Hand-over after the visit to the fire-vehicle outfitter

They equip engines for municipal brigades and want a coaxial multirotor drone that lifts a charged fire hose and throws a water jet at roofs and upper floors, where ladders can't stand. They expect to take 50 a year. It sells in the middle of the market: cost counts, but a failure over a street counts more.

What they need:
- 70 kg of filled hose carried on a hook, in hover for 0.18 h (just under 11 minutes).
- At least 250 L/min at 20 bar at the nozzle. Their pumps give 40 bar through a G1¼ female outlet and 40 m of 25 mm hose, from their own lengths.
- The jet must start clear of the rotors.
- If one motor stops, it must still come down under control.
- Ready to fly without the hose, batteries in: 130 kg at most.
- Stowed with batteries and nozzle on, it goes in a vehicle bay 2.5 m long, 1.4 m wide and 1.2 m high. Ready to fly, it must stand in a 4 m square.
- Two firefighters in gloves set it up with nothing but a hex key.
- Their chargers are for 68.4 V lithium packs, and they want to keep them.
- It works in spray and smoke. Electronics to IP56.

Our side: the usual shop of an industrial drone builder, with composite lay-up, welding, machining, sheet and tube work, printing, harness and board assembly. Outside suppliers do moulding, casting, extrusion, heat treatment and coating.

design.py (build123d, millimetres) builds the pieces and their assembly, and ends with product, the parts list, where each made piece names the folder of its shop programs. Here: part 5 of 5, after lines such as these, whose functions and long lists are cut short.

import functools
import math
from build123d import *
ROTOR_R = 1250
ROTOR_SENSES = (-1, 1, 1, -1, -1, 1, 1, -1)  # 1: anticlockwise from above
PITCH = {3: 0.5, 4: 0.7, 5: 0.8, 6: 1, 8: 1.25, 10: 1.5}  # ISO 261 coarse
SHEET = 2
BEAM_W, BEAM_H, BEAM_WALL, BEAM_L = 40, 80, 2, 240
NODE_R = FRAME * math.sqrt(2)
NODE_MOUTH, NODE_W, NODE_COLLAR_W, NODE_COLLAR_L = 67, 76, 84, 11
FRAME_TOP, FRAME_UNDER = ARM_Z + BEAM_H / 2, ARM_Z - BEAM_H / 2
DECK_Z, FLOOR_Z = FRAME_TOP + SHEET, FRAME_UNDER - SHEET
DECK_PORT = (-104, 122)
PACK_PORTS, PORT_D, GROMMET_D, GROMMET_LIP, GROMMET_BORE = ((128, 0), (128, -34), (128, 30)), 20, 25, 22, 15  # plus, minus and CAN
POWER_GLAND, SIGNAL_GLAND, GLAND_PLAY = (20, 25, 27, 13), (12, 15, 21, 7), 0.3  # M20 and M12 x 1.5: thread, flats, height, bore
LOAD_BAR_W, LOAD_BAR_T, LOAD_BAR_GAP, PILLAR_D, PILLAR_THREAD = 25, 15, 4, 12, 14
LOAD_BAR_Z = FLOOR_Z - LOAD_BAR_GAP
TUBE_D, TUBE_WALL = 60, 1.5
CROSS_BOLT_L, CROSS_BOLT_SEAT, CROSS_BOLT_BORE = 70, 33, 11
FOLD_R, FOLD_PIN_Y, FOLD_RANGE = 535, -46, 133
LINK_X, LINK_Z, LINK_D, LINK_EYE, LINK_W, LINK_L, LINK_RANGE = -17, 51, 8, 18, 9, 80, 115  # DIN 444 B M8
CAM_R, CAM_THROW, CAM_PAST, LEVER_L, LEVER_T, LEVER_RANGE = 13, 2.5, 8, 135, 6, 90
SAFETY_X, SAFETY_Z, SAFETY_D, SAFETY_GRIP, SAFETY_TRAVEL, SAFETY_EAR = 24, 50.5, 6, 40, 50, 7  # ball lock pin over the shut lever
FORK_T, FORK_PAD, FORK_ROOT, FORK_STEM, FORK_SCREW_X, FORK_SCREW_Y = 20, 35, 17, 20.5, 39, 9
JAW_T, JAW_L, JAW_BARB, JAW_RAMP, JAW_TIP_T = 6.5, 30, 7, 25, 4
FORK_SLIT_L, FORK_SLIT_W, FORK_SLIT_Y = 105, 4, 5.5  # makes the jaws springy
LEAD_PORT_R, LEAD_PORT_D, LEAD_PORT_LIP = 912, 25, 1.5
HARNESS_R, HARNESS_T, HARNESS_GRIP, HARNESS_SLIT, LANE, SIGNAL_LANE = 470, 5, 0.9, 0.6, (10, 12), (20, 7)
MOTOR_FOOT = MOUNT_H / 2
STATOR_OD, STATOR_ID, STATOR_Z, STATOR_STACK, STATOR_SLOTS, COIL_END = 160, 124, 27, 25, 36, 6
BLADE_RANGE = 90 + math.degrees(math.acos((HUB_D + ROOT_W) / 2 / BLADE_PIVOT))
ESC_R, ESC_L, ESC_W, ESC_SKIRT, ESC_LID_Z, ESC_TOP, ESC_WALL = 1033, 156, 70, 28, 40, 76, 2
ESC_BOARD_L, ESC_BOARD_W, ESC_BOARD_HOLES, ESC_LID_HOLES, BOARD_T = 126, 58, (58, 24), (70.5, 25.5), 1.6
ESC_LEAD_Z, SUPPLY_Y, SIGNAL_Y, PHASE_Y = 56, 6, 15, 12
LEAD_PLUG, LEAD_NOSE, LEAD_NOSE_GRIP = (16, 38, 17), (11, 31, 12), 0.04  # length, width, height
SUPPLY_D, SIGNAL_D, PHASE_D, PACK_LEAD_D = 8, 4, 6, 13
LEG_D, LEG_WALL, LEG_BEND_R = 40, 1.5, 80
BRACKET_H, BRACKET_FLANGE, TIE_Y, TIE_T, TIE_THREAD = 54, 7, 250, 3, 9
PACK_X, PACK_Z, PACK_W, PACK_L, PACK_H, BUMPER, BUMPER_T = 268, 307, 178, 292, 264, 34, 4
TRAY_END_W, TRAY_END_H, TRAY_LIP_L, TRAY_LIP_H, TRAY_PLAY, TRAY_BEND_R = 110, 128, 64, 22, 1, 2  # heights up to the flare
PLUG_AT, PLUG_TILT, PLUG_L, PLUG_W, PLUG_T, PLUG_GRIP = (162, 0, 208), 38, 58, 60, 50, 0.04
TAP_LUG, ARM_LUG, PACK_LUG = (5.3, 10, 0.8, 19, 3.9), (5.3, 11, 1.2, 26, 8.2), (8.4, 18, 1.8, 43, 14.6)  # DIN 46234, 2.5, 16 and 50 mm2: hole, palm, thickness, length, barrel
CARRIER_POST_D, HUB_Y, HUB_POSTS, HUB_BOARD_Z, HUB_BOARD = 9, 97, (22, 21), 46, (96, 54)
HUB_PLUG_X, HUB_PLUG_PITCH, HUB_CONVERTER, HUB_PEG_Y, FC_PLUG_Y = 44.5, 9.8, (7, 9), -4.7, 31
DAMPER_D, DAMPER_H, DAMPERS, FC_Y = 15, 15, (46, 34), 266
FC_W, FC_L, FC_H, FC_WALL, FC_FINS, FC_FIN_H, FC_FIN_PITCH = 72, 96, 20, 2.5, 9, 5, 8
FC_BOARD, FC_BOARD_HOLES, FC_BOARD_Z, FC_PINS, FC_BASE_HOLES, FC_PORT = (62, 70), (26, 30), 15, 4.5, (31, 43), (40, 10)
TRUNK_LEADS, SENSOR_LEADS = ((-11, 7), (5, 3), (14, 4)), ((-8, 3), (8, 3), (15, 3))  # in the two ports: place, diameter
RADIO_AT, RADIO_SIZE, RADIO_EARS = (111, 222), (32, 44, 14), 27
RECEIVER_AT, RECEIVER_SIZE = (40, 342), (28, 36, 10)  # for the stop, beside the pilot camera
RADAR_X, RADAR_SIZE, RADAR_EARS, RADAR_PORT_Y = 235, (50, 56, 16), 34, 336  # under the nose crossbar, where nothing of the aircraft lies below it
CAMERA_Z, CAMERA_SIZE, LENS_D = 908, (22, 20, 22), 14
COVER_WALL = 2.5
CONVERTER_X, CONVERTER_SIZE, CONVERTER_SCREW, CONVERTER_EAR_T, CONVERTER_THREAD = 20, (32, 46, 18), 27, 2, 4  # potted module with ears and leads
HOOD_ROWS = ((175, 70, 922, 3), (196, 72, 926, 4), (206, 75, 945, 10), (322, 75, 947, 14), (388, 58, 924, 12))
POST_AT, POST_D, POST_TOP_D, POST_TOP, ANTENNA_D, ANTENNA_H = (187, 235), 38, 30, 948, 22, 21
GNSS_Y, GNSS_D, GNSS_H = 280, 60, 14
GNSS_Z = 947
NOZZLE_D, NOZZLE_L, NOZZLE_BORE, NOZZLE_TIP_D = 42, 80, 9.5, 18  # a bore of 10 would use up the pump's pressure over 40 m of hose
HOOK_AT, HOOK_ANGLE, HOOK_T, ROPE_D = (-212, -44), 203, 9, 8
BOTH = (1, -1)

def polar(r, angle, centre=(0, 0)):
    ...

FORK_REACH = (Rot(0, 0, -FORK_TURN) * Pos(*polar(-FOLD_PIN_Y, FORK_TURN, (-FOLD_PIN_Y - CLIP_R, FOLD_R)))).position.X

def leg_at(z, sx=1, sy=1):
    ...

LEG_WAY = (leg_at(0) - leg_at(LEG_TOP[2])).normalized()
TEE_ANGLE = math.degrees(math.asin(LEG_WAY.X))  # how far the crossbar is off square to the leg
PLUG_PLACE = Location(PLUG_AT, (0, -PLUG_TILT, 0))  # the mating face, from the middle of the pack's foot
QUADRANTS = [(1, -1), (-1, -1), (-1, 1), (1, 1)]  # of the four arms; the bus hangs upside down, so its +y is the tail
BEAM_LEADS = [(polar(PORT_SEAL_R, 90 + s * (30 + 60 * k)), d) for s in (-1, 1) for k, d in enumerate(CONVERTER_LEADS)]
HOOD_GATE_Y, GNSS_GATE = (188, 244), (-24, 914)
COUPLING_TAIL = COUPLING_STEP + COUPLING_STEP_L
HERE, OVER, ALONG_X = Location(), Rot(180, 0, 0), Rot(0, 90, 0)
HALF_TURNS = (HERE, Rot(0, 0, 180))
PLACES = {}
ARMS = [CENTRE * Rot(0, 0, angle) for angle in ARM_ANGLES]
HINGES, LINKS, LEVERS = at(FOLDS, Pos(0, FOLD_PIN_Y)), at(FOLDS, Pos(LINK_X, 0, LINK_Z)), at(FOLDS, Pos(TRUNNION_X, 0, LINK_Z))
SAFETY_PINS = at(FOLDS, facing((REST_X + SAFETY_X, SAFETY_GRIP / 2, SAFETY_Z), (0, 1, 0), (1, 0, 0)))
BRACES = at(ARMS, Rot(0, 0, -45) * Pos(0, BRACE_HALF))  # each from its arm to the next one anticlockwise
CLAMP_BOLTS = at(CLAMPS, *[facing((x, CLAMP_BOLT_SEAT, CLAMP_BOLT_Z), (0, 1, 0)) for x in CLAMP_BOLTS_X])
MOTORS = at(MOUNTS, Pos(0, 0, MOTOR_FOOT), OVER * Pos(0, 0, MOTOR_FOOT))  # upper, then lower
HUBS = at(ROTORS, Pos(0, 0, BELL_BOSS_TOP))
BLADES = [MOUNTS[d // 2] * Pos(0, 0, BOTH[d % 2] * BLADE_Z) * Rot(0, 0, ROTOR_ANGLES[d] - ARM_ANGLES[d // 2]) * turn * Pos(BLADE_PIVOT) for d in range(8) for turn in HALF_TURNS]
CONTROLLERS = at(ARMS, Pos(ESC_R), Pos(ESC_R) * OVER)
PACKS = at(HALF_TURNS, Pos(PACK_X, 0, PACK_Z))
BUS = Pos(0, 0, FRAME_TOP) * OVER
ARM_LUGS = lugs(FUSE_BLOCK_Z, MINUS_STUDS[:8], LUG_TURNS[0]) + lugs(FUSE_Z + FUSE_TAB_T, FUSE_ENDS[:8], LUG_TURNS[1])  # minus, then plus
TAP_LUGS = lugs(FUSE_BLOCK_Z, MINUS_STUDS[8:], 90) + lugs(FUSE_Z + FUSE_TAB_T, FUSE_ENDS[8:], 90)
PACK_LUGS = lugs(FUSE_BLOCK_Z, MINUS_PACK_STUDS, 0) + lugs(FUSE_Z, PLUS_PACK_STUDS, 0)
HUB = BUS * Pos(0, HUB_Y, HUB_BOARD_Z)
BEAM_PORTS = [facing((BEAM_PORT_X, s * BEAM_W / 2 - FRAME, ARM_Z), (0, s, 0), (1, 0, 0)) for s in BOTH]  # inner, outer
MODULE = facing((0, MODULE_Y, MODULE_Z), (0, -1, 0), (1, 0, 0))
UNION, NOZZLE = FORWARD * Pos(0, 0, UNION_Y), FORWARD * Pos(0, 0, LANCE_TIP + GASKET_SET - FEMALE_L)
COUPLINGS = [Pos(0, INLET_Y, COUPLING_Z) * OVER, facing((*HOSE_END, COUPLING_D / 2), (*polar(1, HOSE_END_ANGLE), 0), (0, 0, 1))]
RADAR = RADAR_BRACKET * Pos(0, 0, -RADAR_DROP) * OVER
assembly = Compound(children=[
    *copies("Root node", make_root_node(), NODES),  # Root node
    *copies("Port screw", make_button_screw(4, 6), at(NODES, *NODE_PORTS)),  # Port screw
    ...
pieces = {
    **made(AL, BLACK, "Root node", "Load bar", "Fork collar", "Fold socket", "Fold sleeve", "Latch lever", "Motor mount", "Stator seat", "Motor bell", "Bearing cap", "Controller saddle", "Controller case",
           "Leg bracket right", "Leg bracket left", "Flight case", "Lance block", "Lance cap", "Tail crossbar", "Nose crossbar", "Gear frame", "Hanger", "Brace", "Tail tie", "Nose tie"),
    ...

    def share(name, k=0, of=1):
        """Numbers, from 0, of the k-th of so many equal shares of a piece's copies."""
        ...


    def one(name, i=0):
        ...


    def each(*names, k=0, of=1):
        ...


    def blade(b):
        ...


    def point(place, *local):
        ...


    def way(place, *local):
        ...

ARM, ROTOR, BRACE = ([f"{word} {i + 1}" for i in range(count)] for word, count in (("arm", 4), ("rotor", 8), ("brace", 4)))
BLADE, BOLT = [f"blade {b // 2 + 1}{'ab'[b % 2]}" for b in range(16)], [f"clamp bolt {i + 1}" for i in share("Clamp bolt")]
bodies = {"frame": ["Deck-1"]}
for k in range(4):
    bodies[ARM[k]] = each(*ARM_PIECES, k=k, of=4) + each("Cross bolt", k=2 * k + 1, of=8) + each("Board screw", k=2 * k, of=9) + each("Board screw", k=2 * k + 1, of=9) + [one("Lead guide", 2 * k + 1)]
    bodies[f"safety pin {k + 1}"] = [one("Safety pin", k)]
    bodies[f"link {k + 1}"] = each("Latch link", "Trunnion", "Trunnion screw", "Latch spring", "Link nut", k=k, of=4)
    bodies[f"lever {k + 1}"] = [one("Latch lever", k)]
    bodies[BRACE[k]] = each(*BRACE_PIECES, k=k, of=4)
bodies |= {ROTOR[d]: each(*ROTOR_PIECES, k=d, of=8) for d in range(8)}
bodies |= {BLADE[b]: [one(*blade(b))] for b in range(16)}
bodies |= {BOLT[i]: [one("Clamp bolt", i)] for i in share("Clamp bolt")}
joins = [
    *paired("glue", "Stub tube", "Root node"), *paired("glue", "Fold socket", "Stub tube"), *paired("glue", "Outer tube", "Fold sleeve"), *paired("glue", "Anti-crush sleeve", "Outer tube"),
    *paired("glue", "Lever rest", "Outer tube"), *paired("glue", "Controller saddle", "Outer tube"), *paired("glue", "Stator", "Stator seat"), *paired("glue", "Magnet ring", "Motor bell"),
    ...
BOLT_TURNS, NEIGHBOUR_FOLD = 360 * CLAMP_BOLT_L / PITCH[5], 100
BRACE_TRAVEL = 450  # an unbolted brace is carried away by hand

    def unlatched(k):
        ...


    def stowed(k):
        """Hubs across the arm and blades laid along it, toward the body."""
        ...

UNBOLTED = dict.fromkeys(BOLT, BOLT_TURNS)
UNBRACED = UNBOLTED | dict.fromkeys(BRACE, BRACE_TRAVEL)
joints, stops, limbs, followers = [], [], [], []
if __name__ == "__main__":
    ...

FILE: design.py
    for k in range(4):
        fold, link, lever, pin, before = f"fold {k + 1}", f"link {k + 1}", f"lever {k + 1}", f"safety pin {k + 1}", (k - 1) % 4
        joints += [
            {"name": fold, "type": "hinge", "on": "frame", "moves": ARM[k], "at": point(HINGES[k]), "axis": [0, 0, -1], "range": [0, FOLD_RANGE], "holds_by": [one("Latch lever", k), one("Fold sleeve", k)],
             "after": UNBRACED | unlatched(k) | unlatched(before) | stowed(k) | stowed(before) | {f"fold {before + 1}": NEIGHBOUR_FOLD}},
            {"name": link, "type": "hinge", "on": "frame", "moves": link, "at": point(LINKS[k]), "axis": way(ARMS[k], 0, -1, 0), "range": [0, LINK_RANGE], "holds_by": "hand", "after": {pin: SAFETY_TRAVEL, lever: LEVER_RANGE}},
            {"name": lever, "type": "hinge", "on": link, "moves": lever, "at": point(LEVERS[k]), "axis": way(ARMS[k], 0, -1, 0), "range": [0, LEVER_RANGE], "holds_by": [one("Latch lever", k), one("Fold sleeve", k)],
             "after": {pin: SAFETY_TRAVEL}},
            {"name": pin, "type": "slide", "on": ARM[k], "moves": pin, "at": point(SAFETY_PINS[k]), "axis": way(ARMS[k], 0, 1, 0), "range": [0, SAFETY_TRAVEL], "comes_out": True},
            {"name": BRACE[k], "type": "slide", "on": ARM[k], "moves": BRACE[k], "at": point(BRACES[k]), "axis": way(BRACES[k], 0, 1, 0), "range": [0, BRACE_TRAVEL], "comes_out": True, "after": UNBOLTED}]
        stops += [
            {"joint": fold, "at": 0, "between": [one("Fold sleeve", k), one("Fold socket", k)]}, {"joint": fold, "at": FOLD_RANGE, "between": [one("Outer tube", k), one("Transport fork", before)]},
            {"joint": lever, "at": 0, "between": [one("Latch lever", k), one("Lever rest", k)]}, {"joint": lever, "at": LEVER_RANGE, "between": [one("Latch lever", k), one("Latch link", k)]},
            {"joint": pin, "at": 0, "between": [one("Safety pin", k), one("Lever rest", k)]},
            {"joint": link, "at": 0, "between": [one("Latch link", k), one("Fold sleeve", k)]}, {"joint": BRACE[k], "at": 0, "between": [one("Brace clamp", 2 * k), one("Outer tube", k)]}]
        for s, word in zip(BOTH, ("lower", "upper")):
            jaw, fork, root = f"{word} jaw {k + 1}", PLACES["Transport fork"][k], (FORK_REACH - FORK_SLIT_L + FORK_SLIT_W / 2, s * (FORK_STEM + FORK_SLIT_Y + FORK_SLIT_W / 2) / 2)
            low, high = sorted((s * FORK_SLIT_Y, s * TUBE_D))
            limbs.append({"name": jaw, "of": one("Transport fork", k), "box": [[round(root[0], 3), low, -1], [round(FORK_REACH + 2 * JAW_L, 3), high, FORK_T + 1]],
                          "at": point(fork, *root, FORK_T / 2), "axis": way(fork, 0, 0, s), "range": [0, 4]})
            followers.append({"joint": jaw, "between": [one("Transport fork", k), one("Outer tube", (k + 1) % 4)], "toward": -1})
    for i, place in enumerate(CLAMP_BOLTS):
        tapped_brace = (i // 6 + (1 if i // 3 % 2 else -1)) % 4
        joints.append({"name": BOLT[i], "type": "screw", "on": BRACE[tapped_brace], "moves": BOLT[i], "at": point(place), "axis": way(place, 0, 0, 1), "pitch": PITCH[5], "range": [0, BOLT_TURNS], "comes_out": True})
    joints += [{"name": ROTOR[d], "type": "hinge", "on": ARM[d // 2], "moves": ROTOR[d], "at": point(MOTORS[d]), "axis": [0, 0, 1]} for d in range(8)]
    for b in range(16):
        joints.append({"name": BLADE[b], "type": "hinge", "on": ROTOR[b // 2], "moves": BLADE[b], "at": point(BLADES[b]), "axis": [0, 0, 1], "range": [-BLADE_RANGE, BLADE_RANGE],
                       "holds_by": [one("Friction washer", 2 * b), one(*blade(b))]})
        stops += [{"joint": BLADE[b], "at": s * BLADE_RANGE, "between": [one(*blade(b)), one("Rotor hub", b // 2)]} for s in BOTH]

    # ------------------------------------------------------------ order of assembly
    X, Y, Z, BACK, LEFT, UNDER = (1, 0, 0), (0, 1, 0), (0, 0, 1), (-1, 0, 0), (0, -1, 0), (0, 0, -1)

    def put(name, travel, side=Z, k=0, of=1, which=None):
        """Steps for a share of a piece's copies, each from that side of its own place."""
        steps = {}
        for i in share(name, k, of) if which is None else which:
            steps.setdefault(tuple(way(PLACES[name][i], *side)), []).append(one(name, i))
        return [{"put": names, "from": list(direction), "travel": travel} for direction, names in steps.items()]

    def group(name, steps, place, side, travel):
        return [{"group": name, "steps": steps}, {"put": ["@" + name], "from": way(place, *side), "travel": travel}]

    def bolt_up(bolt, nut_name, length, **where):
        return put(bolt, length + 5, **where) + put(nut_name, 12, **where)

    def arm_steps(k):
        q, cross = {"k": k, "of": 4}, lambda i: put("Cross bolt", CROSS_BOLT_L + 10, which=[4 * k + i])
        tube_steps = [*put("Outer tube", 10, X, **q), *put("Port doubler", 430, **q), *put("Clamp sleeve", 330, UNDER, which=[2 * k]), *put("Clamp sleeve", 220, UNDER, which=[2 * k + 1]),
                      *put("Anti-crush sleeve", 60, UNDER, which=[2 * k]), *put("Anti-crush sleeve", 85, which=[2 * k + 1])]
        outer = [*put("Fold sleeve", 10, **q), *put("Fold bush", 15, **q), *group(f"tube {k + 1}", tube_steps, ARMS[k], X, 100), *put("Lead guide", 65, which=[2 * k + 1]), *cross(2), *put("Lever rest", 680, X, **q), *put("Port grommet", 10, **q),
                 *put("Controller saddle", 330, **q), *put("Motor mount", 110, X, **q), *cross(3), *put("Mount screw", 25, **q), *put("Tube plug", 20, **q)]
        latch = put("Latch lever", 10, **q) + put("Trunnion", 35, **q) + put("Latch spring", 25, X, **q) + put("Link nut", 25, X, **q) + put("Latch link", 55, BACK, **q) + put("Trunnion screw", 15, **q)
        return [*put("Stub tube", 90, X, **q), *cross(0), *put("Harness clamp", 65, **q), *put("Fork collar", 110, X, **q), *bolt_up("Collar bolt", "Collar nut", 20, **q), *put("Fold socket", 70, X, **q),
                *put("Lead guide", 65, which=[2 * k]), *cross(1), *put("Port screw", 10, **q), *put("Transport fork", 10, **q), *put("Fork screw", 30, **q),
                *group(f"outer arm {k + 1}", outer, ARMS[k], X, 40), *put("Fold pin", 100, **q), *put("Fold circlip", 6, **q),
                *group(f"latch {k + 1}", latch, ARMS[k], Z, 30), *put("Link pin", 40, **q), *put("Link circlip", 6, **q), *put("Safety pin", SAFETY_TRAVEL + 5, **q)]

    def drive_steps(d):
        q = {"k": d, "of": 8}
        bearings = [{"put": [one("Bearing outer ring", 2 * d + i), one("Bearing inner ring", 2 * d + i)], "from": way(MOTORS[d], *UNDER), "travel": 55} for i in (0, 1)]
        board = [*put("Controller board", 10, **q), *put("Supply socket", 15, UNDER, **q), *put("Phase socket", 15, UNDER, **q), *put("Link capacitor", 25, UNDER, **q)]
        controller = [*put("Controller case", 10, **q), {"put": each("Gap filler", **q), "in_place": "poured"}, *group(f"board {d + 1}", board, CONTROLLERS[d], UNDER, 50), *put("Board screw", 50, k=d, of=9),
                      *group(f"lid {d + 1}", [*put("Controller lid", 10, **q), {"put": each("Capacitor bed", **q), "in_place": "poured"}], CONTROLLERS[d], UNDER, 20), *put("Phase guard", 20, X, **q), *put("Lid screw", 20, **q)]
        core = [*put("Stator seat", 10, **q), *put("Stator", 40, **q), bearings[1], *put("Bearing spacer", 45, UNDER, **q), *put("Inner spacer", 45, UNDER, **q), bearings[0], *put("Motor shaft", 55, **q),
                *put("Shaft circlip", 10, UNDER, **q), *put("Bearing cap", 10, UNDER, **q)]
        washers = [put("Friction washer", 25, which=(4 * d + i, 4 * d + 2 + i)) for i in (0, 1)]
        hub = group(f"hub {d + 1}", put("Rotor hub", 10, **q) + put("Blade bolt", 50, **q) + put("Drag ring", 10, **q), MOTORS[d], Z, 20)
        rotor = [*hub, *washers[0], *put("Blade bush", 45, **q), {"put": [one(*blade(b)) for b in (2 * d, 2 * d + 1)], "from": way(HUBS[d], *Z), "travel": 45}, *washers[1],
                 *put("Hub plate", 25, **q), *put("Hub screw", 65, **q), *put("Blade nut", 20, **q)]
        return [*group(f"controller {d + 1}", controller, CONTROLLERS[d], Z, 20), *put("Saddle screw", 15, **q), *put("Supply plug", 20, BACK, **q), *put("Phase plug", 55, BACK, **q),
                *group(f"motor {d + 1}", core, MOTORS[d], Z, 10), *put("Motor screw", 60, **q),
                *group(f"bell {d + 1}", put("Motor bell", 10, **q) + put("Magnet ring", 40, UNDER, **q), MOTORS[d], Z, 85), *put("Cooling cover", 20, **q), *put("Cover screw", 10, **q), *rotor]

    def brace_steps(k):
        q, socket = {"k": k, "of": 4}, (*polar(1, -45), 0)
        return group(f"brace set {k + 1}", [*put("Brace", 10, **q), *put("Brace clamp", 120, socket, **q), *put("Clamp insert", 12, UNDER, **q), *bolt_up("Brace bolt", "Brace nut", 45, **q),
                                            *bolt_up("Socket bolt", "Socket nut", 25, **q)], BRACES[k], Y, 150)

    def gear_steps(k):
        along, frame = one("Gear frame", k), [{"put": [one("Gear frame", k)]}]
        frame += [{"put": [name], "along": along} for name in each("Skid pad", k=k, of=2)]
        for i in (k, k + 2):
            frame += put("Leg tee", 680, (*polar(1, 90 + TEE_ANGLE), 0), which=[i]) + bolt_up("Tee bolt", "Tee nut", 20, k=i, of=4)
        up = {"right": -LEG_WAY, "left": Vector(LEG_WAY.X, -LEG_WAY.Y, -LEG_WAY.Z)}
        return frame + put("Leg bracket right", 70, up["right"], which=[k]) + put("Leg bracket left", 70, up["left"], which=[1 - k])

    def pack_steps(k):
        q, out = {"k": k, "of": 2}, way(PACKS[k], 300, 0, 0)
        return [*put("Tray spacer", 10, **q), *put("Pack tray", 10, **q), *bolt_up("Tray bolt", "Tray nut", 55, **q), {"put": each("Battery pack", "Pack bumper", "Pack socket", **q), "path": [[0, 0, TRAY_END_H + 10], out]},
                *[{"put": [name], "in_place": "wound"} for name in each("Pack strap", **q)], *put("Pack plug", 20, **q)]

    left_side = put("Side beam", 10, which=[1]) + put("Root node", 70, (*polar(1, -45), 0), which=[1]) + put("Root node", 70, (*polar(1, 45), 0), which=[2])
    fuse_block = put("Fuse block", 10) + put("Small stud insert", 12, which=range(10, 30)) + put("Large stud insert", 12, k=1, of=2)
    bus = [*put("Bus carrier", 10), *put("Small stud insert", 12, k=0, of=3), *put("Large stud insert", 12, k=0, of=2), *put("Minus bus plate", 10), *group("fuse block", fuse_block, BUS, Z, 35),
           *put("Carrier screw", 25, k=1, of=3), *put("Plus bus plate", 15), *put("Branch fuse", 15), *put("Tap fuse", 15), *put("Fuse screw", 15), *put("Hub board", 10), *put("Carrier screw", 15, k=2, of=3)]
    under_floor = [{"put": [one("Pack lug", k)], "path": [[0, 0, -35], [-20 * s, 0, 0], [0, 0, -45]]} for k, s in enumerate(BOTH)]
    leads = [*put("Arm lug", 10), *put("Arm lug screw", 20), *under_floor, *put("Pack lug", 10, k=1, of=2), *put("Pack lug screw", 20), *put("Tap lug", 10), *put("Tap lug screw", 20)]  # through the open hatch
    floor = put("Floor", 10) + put("Hatch nut", 5) + bolt_up("Power gland", "Power gland nut", 8) + bolt_up("Signal gland", "Signal gland nut", 8)
    deck = put("Deck", 10) + put("Clinch nut", 5) + put("Deck grommet", 8) + put("Grommet", 8, which=[1]) + group("bus", bus, BUS, Z, 10) + put("Carrier screw", 15, k=0, of=3)
    flight = put("Flight case", 10) + put("Flight board", 20) + put("Board screw", 20, k=8, of=9) + put("Trunk seal", 10) + put("Sensor seal", 10, UNDER)
    flight += group("base", put("Flight base", 10) + put("Vent patch", 5), HERE, UNDER, 10) + put("Flight case screw", 10)
    hood = put("Hood", 10) + put("Pilot camera", 15, LEFT) + put("Satellite antenna", 10)
    wings = [step for k, name in enumerate(("Wing right", "Wing left")) for step in group(name.lower(), put(name, 10) + put("Antenna", 15, which=[k]) + put("Antenna nut", 60, which=[k]), HERE, Z, 30)]
    sink = put("Heat sink", 10) + put("Converter", 10) + put("Converter screw", 20)
    tail = put("Tail cover", 10) + put("Insert", 10) + put("Small insert", 10) + group("converters", sink, MODULE, Z, 25) + put("Heat sink screw", 12)
    block = put("Lance block", 10) + put("Block plate", 10, UNDER) + put("Plate screw", 12)
    gear = [*gear_steps(0), *put("Tail crossbar", 50, BACK), *put("Nose crossbar", 50, BACK), *group("block", block, HERE, BACK, 400), *put("Radar bracket", 620, BACK), *put("Pipe clip", 400, BACK),
            *group("left gear", gear_steps(1), HERE, BACK, 50), *bolt_up("Crossbar bolt", "Crossbar nut", 45), *put("Set screw", 12)]
    inlet = [*put("Inlet bend", 10), *put("Swivel nut", 30, UNDER), *group("collar", put("Swivel collar", 10) + put("Pipe gasket", 20, which=(2, 3)), HERE, UNDER, 45),
             *group("union", put("Pipe union", 10) + put("Pipe gasket", 20, which=(0, 1)), HERE, Y, 20)]
    hose = [{"put": each("Hose", "Hose end")}, *put("Ferrule", 45, UNDER), *group("guarded coupling", put("Hose coupling", 10, which=[0]) + put("Coupling guard", 60), COUPLINGS[0], UNDER, 45),
            *put("Hose coupling", 45, UNDER, which=[1])]
    order = [
        {"put": ["Side beam-1"]}, *put("Root node", 70, (*polar(1, 45), 0), which=[0]), *put("Root node", 70, (*polar(1, -45), 0), which=[3]), *put("Tail beam", 70, BACK), *put("Nose beam", 70, BACK),
        *group("left side", left_side, HERE, BACK, 70), *group("floor", floor, HERE, UNDER, 12), *put("Frame screw", 20, k=0, of=2), *put("Grommet", 8, which=[0]), *put("Beam seal", 8),
        *put("Hanger", 90, LEFT), *bolt_up("Hanger bolt", "Hanger nut", 45), *put("Hole plug", 10), *put("Hanger cap", 15), *put("Beam pillar", 85),
        *[step for k in range(4) for step in arm_steps(k)],
        *group("top", deck, HERE, Z, 55), *put("Frame screw", 20, k=1, of=2), *put("Pillar screw", 20), *leads, *put("Hatch gasket", 10, UNDER), *put("Hatch", 10, UNDER), *put("Hatch screw", 12),
        *put("Load bar spacer", 10, UNDER), *group("load bar", put("Load bar", 10) + put("Eye bolt", 20), HERE, UNDER, 10), *put("Load bar bolt", 40),
        *group("gear", gear, HERE, UNDER, 850), *put("Bracket screw", 20), *put("Tail tie", 10), *put("Nose tie", 10), *put("Tie screw", 15),
        *put("Damper", 15), *group("flight controller", flight, HERE, Z, 10), *put("Damper screw", 10), *put("Radio", 10), *put("Deck screw", 12, which=range(2)), *put("Stop receiver", 10),
        *bolt_up("Radar pinch bolt", "Radar pinch nut", 20), *put("Ground radar", 10), *bolt_up("Radar bolt", "Radar nut", 14),
        *group("hood", hood, HERE, Z, 50), *put("Deck screw", 12, which=range(2, 6)), *wings, *group("tail", tail, HERE, Z, 100), *put("Deck screw", 12, which=range(6, 18)),
        *[step for d in range(8) for step in drive_steps(d)], *[step for k in range(4) for step in brace_steps(k)], *put("Clamp bolt", 30),
        *group("inlet", inlet, HERE, Z, 40), *put("Lance", 650, X), *put("Lance cap", 25), *put("Cap screw", 20), *bolt_up("Pipe clip bolt", "Pipe clip nut", 20),
        *group("nozzle", put("Nozzle", 10) + put("Pipe gasket", 20, which=[4]), HERE, Y, 20), *pack_steps(0), *pack_steps(1), *group("hose line", hose, HERE, UNDER, 20), *put("Snap hook", 20),
    ]

    # ------------------------------------------------------------ cables
    # Rails
    #   68.4 V, 355 A in hover and 880 A peak: two packs in parallel, each with its own fuse, pre-charge and transistor switch, by a 500 A plug and 2 x 50 mm2 to the bus plates.
    #     A plug takes 440 A at peak, and one pack alone holds the hover.
    #   68.4 V, 0.5 A: from the bus plates to each converter, through a 10 A fuse of its own. The hub board carries nothing above 12 V.
    #   12 V, 1.6 A: two converters, joined by diodes on the hub board; feeds the flight board, radio, radar, camera, satellite receiver and stop receiver.
    #   5 V and 3.3 V, 0.3 A: regulators on the flight board; 12 V, 0.2 A and 3.3 V, 0.1 A: regulators on each controller board.
    # Loads
    #   Motors 1 to 8: controller boards 1 to 8, 45 A in hover and 110 A peak; a 125 A fuse and 2 x 16 mm2 from the bus plates to the supply plug, 3 x 10 mm2 from the phase plug to the stator.
    #     No brake or encoder: the angle comes from the phase currents. Eight link capacitors, 3120 uF for 31 A, take the 29 A of ripple in hover.
    #     Across each fold the six leads lie in one braided sleeve, which is not drawn
    #   Controllers 1 to 8: CAN, and a pulse line of its own that takes over if the CAN fails, by a signal cable from the hub board to the supply plug. Each processor enables its own gate drivers.
    #   Packs: CAN and the stop line, by a signal cable from the hub board.
    #   Radio, radar, camera, satellite receiver, stop receiver: each by its own lead from the flight board; the antennas by coaxial leads from the radio. The radar's lead is tied along a leg.
    #   Stop: on the remote control's guarded switch the flight board disarms all controllers, by CAN and by pulses, and opens both packs' switches. If the radio is lost, it holds its place and then descends.
    #     The same switch calls the stop receiver. Its line crosses the flight board as plain copper and runs by the trunk lead and the hub board to both packs' stop inputs; only a coded command opens the switches.
    #     The receiver's supply goes with the bus, so each pack keeps its switch open until its plug is drawn.
    def run(body, place, *points):
        """Points of a cable on one body, each as x, y, z and the way it runs there."""
        return [[body, point(place, *p[:3]), way(place, *Vector(p[3:]).normalized())] for p in points]

    def cable(d, colour, *runs):
        return {"d": d, "finish": colour + " rubber", "through": [p for points in runs for p in points]}

    SLACK_FROM, SLACK_PITCH, SLACK_TURNS, PORT_RUN = 590, 90, 3, 26
    PLUG_BACK = ESC_L / 2 + LEAD_PLUG[0]

    def along_arm(k, lane, lower, port, pin):
        """Through stub and fold in its lane, coiled in the outer tube as slack for the fold, and out of the port to a controller."""
        radius, start = math.hypot(*lane), math.degrees(math.atan2(lane[1], lane[0]))
        coil = []
        for i in range(1, 4 * SLACK_TURNS):
            angle = start + 90 * i
            coil.append((SLACK_FROM + SLACK_PITCH * i / 4 + 10, *polar(radius, angle), SLACK_PITCH / math.tau, *polar(radius, angle + 90)))
        side, place = BOTH[lower], ARMS[k] * (OVER if lower else HERE)
        rise = [(LEAD_PORT_R + port[0] - PORT_RUN, side * lane[0], side * lane[1], *X), (LEAD_PORT_R + port[0], port[1], TUBE_D / 2, 0.25, 0, 1), (ESC_R - PLUG_BACK, pin, ESC_LEAD_Z, *X)]
        return (run("frame", ARMS[k], *[(x, *lane, *X) for x in (NODE_R - 30, NODE_R + NODE_MOUTH, FOLD_R - 20)])
                + run(ARM[k], ARMS[k], (FOLD_R + 20, *lane, *X), (SLACK_FROM, *lane, *X), *coil) + run(ARM[k], place, *rise))

    def from_lug(place, lug):
        _, palm, _, length, barrel = lug
        return run("frame", place, (length - palm / 2, 0, barrel / 2, *X))

    def from_hub(side, row):
        """Out of a plug at the hub board's side; the rows count from the nose."""
        return run("frame", HUB, (side * (HUB_PLUG_X + 3), (row - 2) * HUB_PLUG_PITCH, BOARD_T + 2.5, side, 0, 0))

    def lead(d, colour, *points):
        return cable(d, colour, run("frame", HERE, *points))

    cables = []

    for k, d in ((d // 2, d) for d in range(8)):
        side, (sx, sy) = BOTH[d % 2], QUADRANTS[k]
        lug = 2 * k + (sx * sy * side > 0)
        for plus, pole in enumerate((-1, 1)):
            cables.append(cable(SUPPLY_D, "black", from_lug(ARM_LUGS[8 * plus + lug], ARM_LUG), along_arm(k, (side * pole * LANE[0], side * LANE[1]), d % 2, (2, pole * 4.6), pole * SUPPLY_Y)))
        beside = run("frame", HERE, (sx * (82 + 3 * side), -40, 834, *Y), (sx * (88 + 3 * side), 40, 834, sx * 0.2, 1, 0)) if sy < 0 else []
        cables.append(cable(SIGNAL_D, "black", from_hub(sx, d % 2 + 3 * (sy > 0)), beside, run("frame", ARMS[k], (168, side * 12, -3, 1, 0, 0.2), (187, side * 12, 0, *X)),
                            along_arm(k, (side * SIGNAL_LANE[0], side * SIGNAL_LANE[1]), d % 2, (-6, 0), SIGNAL_Y)))
        coil_x, coil_z = ROTOR_R - ESC_R - (STATOR_OD + STATOR_ID) / 4 - 2, MOTOR_FOOT + STATOR_Z - COIL_END
        cables += [cable(PHASE_D, "black", run(ARM[k], CONTROLLERS[d], (PLUG_BACK, j * PHASE_Y, ESC_LEAD_Z, *X), (coil_x - 21, j * 8, coil_z - 23, *X), (coil_x, j * 8, coil_z - 3, *Z), (coil_x, j * 8, coil_z, *Z)))
                   for j in (-1, 0, 1)]

    for k, (turn, pack) in enumerate(zip(HALF_TURNS, PACKS)):
        for i, ((x, y), d, out) in enumerate(zip(PACK_PORTS, (PACK_LEAD_D, PACK_LEAD_D, SIGNAL_D), (0, -14, 12))):
            arc = run("frame", pack * PLUG_PLACE, (0, out, PLUG_L, *Z)) + run("frame", turn, (PACK_X + 20, out, 612, *BACK), (x + 70, out, 604, *BACK), (x, (out + y) / 2, 680, *Z),
                                                                             (x, y, FLOOR_Z - POWER_GLAND[2] - 2, *Z), (x, y, FLOOR_Z, *Z))
            end = from_lug(PACK_LUGS[2 * (1 - i) + k], PACK_LUG) if i < 2 else from_hub(BOTH[k], 2) + run("frame", HERE, (BOTH[k] * 100, -60, 830, *Y))
            end = [[body, place, [-v + 0 for v in heading]] for body, place, heading in reversed(end)]
            cables.append(cable(d, "black", arc, run("frame", turn, (x, y, FRAME_UNDER + 7, *Z)) if i == 2 else [], end))

    FC_LEAD_Z = DECK_Z + DAMPER_H + SHEET + FC_PORT[1] / 2

    def into_flight_case(x, side):
        """The last points of a lead that enters by the near (-1) or far (1) port."""
        return (x, FC_Y + side * (FC_L / 2 + 1), FC_LEAD_Z, 0, -side, 0), (x, FC_Y + side * (FC_L / 2 - 4), FC_LEAD_Z, 0, -side, 0), (x, FC_Y + side * FC_PLUG_Y, FC_LEAD_Z + 2, 0, -side, 0.3)

    for k, s in enumerate(BOTH):
        back = run("frame", BUS, (0, -72, 50, *Z), (6, -60, 60, *Y), (8, 36, 56, *Y), (8, 74, 39, *Y)) if k else []  # the nose fuse's lead turns back under the bus
        starts = (from_lug(TAP_LUGS[2 + k], TAP_LUG) + back + run("frame", BUS, (34, 112, 38, 0.4, 1, 0)), from_lug(TAP_LUGS[k], TAP_LUG) + run("frame", BUS, *[(-36, 126, 22, 1, 0.5, 0), (10, 130, 26, *X)] * k),
                  run("frame", HUB, (s * HUB_CONVERTER[0], HUB_CONVERTER[1], BOARD_T + 4.5, *Y)))
        for j, (start, (hole, d), colour) in enumerate(zip(starts, BEAM_LEADS[3 * k:], ("red", "black", "black"))):
            cables.append(cable(d, colour, start, run("frame", BEAM_PORTS[1], (0.8 * hole[0], 0.8 * hole[1], -BEAM_W - 2, *Z), (*hole, -BEAM_WALL - 2, *Z), (*hole, 3, *Z)),
                                run("frame", MODULE, (s * CONVERTER_X, 6 - 6 * j, -CONVERTER_SIZE[2], *Z))))
    (trunk_x, trunk_d), (satellite_x, satellite_d), (radio_x, radio_d) = TRUNK_LEADS
    (radar_x, radar_d), (camera_x, camera_d), (stop_x, stop_d) = SENSOR_LEADS
    down_the_leg = [(*(leg_at(z) + Vector(0, LEG_D / 2 + 4, 0)), *LEG_WAY) for z in (400, 720)]
    cables += [
        cable(trunk_d, "black", run("frame", HUB, (0, 1 - HUB_BOARD[1] / 2, BOARD_T + 3.5, *LEFT)), run(
            "frame", HERE, (-34, -38, 828, *BACK), (-72, 0, 824, *Y), (-74, 62, 834, -0.1, 1, 0.4), (DECK_PORT[0] + 6, DECK_PORT[1] - 13, 876, -0.3, 0.6, 0.8), (*DECK_PORT, DECK_Z - 1, -0.15, 0.6, 0.8), (-103, 158, 905, *Y),
            (-74, HOOD_GATE_Y[0], 903, *X), (-40, HOOD_GATE_Y[0], 906, *X), *into_flight_case(trunk_x, -1))),
        lead(radio_d, "black", (RADIO_AT[0] - 12, RADIO_AT[1] - RADIO_SIZE[1] / 2, 902, -0.5, -1, 0), (74, HOOD_GATE_Y[0], 903, *BACK), (42, HOOD_GATE_Y[0], 906, *BACK), *into_flight_case(radio_x, -1)),
        lead(satellite_d, "black", (-12, GNSS_Y - 27, GNSS_Z + 4, -0.2, -1, 0), (-19, 212, 948, -0.1, -1, -0.1), (GNSS_GATE[0], 172, 933, *LEFT), (GNSS_GATE[0], 162.5, 923.5, *UNDER), (GNSS_GATE[0], 172, GNSS_GATE[1], *Y),
             (GNSS_GATE[0], 182, GNSS_GATE[1], *Y), *into_flight_case(satellite_x, -1)),
        cable(radar_d, "black", run("frame", RADAR, (RADAR_SIZE[0] / 2, -18, RADAR_SIZE[2] / 2, *X), (RADAR_SIZE[0] / 2 + 22, -24, -30, *UNDER)), run(
            "frame", HERE, *[(*p[:3], *-Vector(p[3:])) for p in down_the_leg], (172, TIE_Y + 12, 790, -0.4, 0.1, 1), (40, RADAR_PORT_Y - 10, 866, -1, 0.3, 0.1), (0, RADAR_PORT_Y, FRAME_TOP - 4, *Z),
            (0, RADAR_PORT_Y, DECK_Z + 4, *Z), *into_flight_case(radar_x, 1))),
        lead(camera_d, "black", (0, HOOD_ROWS[-1][0] - COVER_WALL - CAMERA_SIZE[1], CAMERA_Z, *LEFT), *into_flight_case(camera_x, 1)),
        lead(stop_d, "black", (RECEIVER_AT[0] - RECEIVER_SIZE[0] / 2, RECEIVER_AT[1] + 8, DECK_Z + RECEIVER_SIZE[2] / 2, *BACK), *into_flight_case(stop_x, 1)),
        lead(3, "black", (RADIO_AT[0] + RADIO_SIZE[0] / 2, POST_AT[1], 899, *X), (POST_AT[0] - 16, POST_AT[1], 899, *X), (*POST_AT, 915, *Z), (*POST_AT, POST_TOP - 10, *Z)),
        lead(3, "black", (RADIO_AT[0] - RADIO_SIZE[0] / 2, 238, 899, *BACK), (70, HOOD_GATE_Y[1] + 2, 899, *BACK), (-70, HOOD_GATE_Y[1] + 2, 899, *BACK), (16 - POST_AT[0], POST_AT[1], 899, *BACK),
             (-POST_AT[0], POST_AT[1], 915, *Z), (-POST_AT[0], POST_AT[1], POST_TOP - 10, *Z)),
    ]

    HANK_X, HANK_TOP, HANK_FOOT, HANK_R = 52, 400, 190, 26
    hank = []
    for i in range(4):  # the spare length of rope, in long loops and then wound round them
        lean, y = 8 * i, 10 * i - 15
        hank += [(HANK_X - HANK_R, y, HANK_FOOT + 40, *UNDER), (HANK_X, y + 3, HANK_FOOT + 40 - HANK_R, *X), (HANK_X + HANK_R, y + 5, HANK_FOOT + 40, *Z),
                 (HANK_X + HANK_R + lean, y + 6, HANK_TOP - 3 * lean, *Z), (HANK_X + lean, y + 8, HANK_TOP - 3 * lean + HANK_R, *BACK), (HANK_X - HANK_R + lean, y + 10, HANK_TOP - 3 * lean, *UNDER)]
    hank += [(*polar(HANK_R + 8, 180 + 90 * i, (HANK_X, 5)), 262 - 2.5 * i, *polar(1, 270 + 90 * i), -0.05) for i in range(1, 17)]
    cables.append({**lead(ROPE_D, "", (0, 0, LOAD_BAR_Z - LOAD_BAR_T - 24, *UNDER), (HANK_X - HANK_R, -15, 430, *UNDER), *hank, (20, -30, 150, -0.2, 0, -1), (-60, 22, 8, -1, -0.3, -0.1),
                          (*polar(11, HOOK_ANGLE + 180, HOOK_AT), HOOK_T, *polar(1, HOOK_ANGLE), 0)), "finish": "#e3a92c fabric"})

    ROTOR_RPM, PAYLOAD = 1800, 70
    product = {
        "name": "Coaxial firefighting drone",
        "yearly": 50,
        "pieces": pieces, "bodies": bodies, "joins": joins, "joints": joints, "stops": stops, "limbs": limbs, "followers": followers, "cables": cables, "order": order,
        "drives": [{"joint": ROTOR[d], "by": [one("Stator", d), one("Magnet ring", d)], "rated": 22, "peak": 36, "speed": 6 * ROTOR_RPM, "brake": False} for d in range(8)],
        "tools": [{"on": "Eye bolt-1", "at": point(PLACES["Eye bolt"][0], 0, 0, 24), "payload_kg": PAYLOAD}],  # in flight, rope and hook take the weight of the filled hose
        "carries": [{"on": ["Eye bolt-1"], "newtons": round(9.81 * PAYLOAD)}],
        "balances": True,
        "show": [{"move": {ROTOR[d]: turns * 360 * ROTOR_SENSES[d] for d in range(8)}, "seconds": seconds, "steady": turns > 1} for turns, seconds in ((1, 1.5), (9, 4.5))],
        "spec": {
            "grams": 100000,  # estimate: 60 kg empty, two packs of 16.3 kg, lance and dry hose
            "volts": 68.4, "watts": 24000, "run_hours": 0.18,  # hovering with the full payload
            "ip": 56,  # controllers, bus bay and flight case are sealed, and every board is varnished
            "mates": [["Hose coupling-2", "G1 1/4"]],
            "loads": [{"on": "Motor mount-1", "newtons": 830, "way": [0, 0, 1]}, {"on": "Nozzle-1", "newtons": 290, "way": [0, -1, 0]}],  # peak thrust of a pair; the jet at 20 bar
            "flows": [{"of": "water", "bar": 20, "in": point(COUPLINGS[0], 0, 0, COUPLING_TAIL), "out": point(NOZZLE, 0, 0, NOZZLE_L - 5), "bore": NOZZLE_BORE - 0.5}],  # with 40 bar at the pump: 40 m of hose
        },
    }
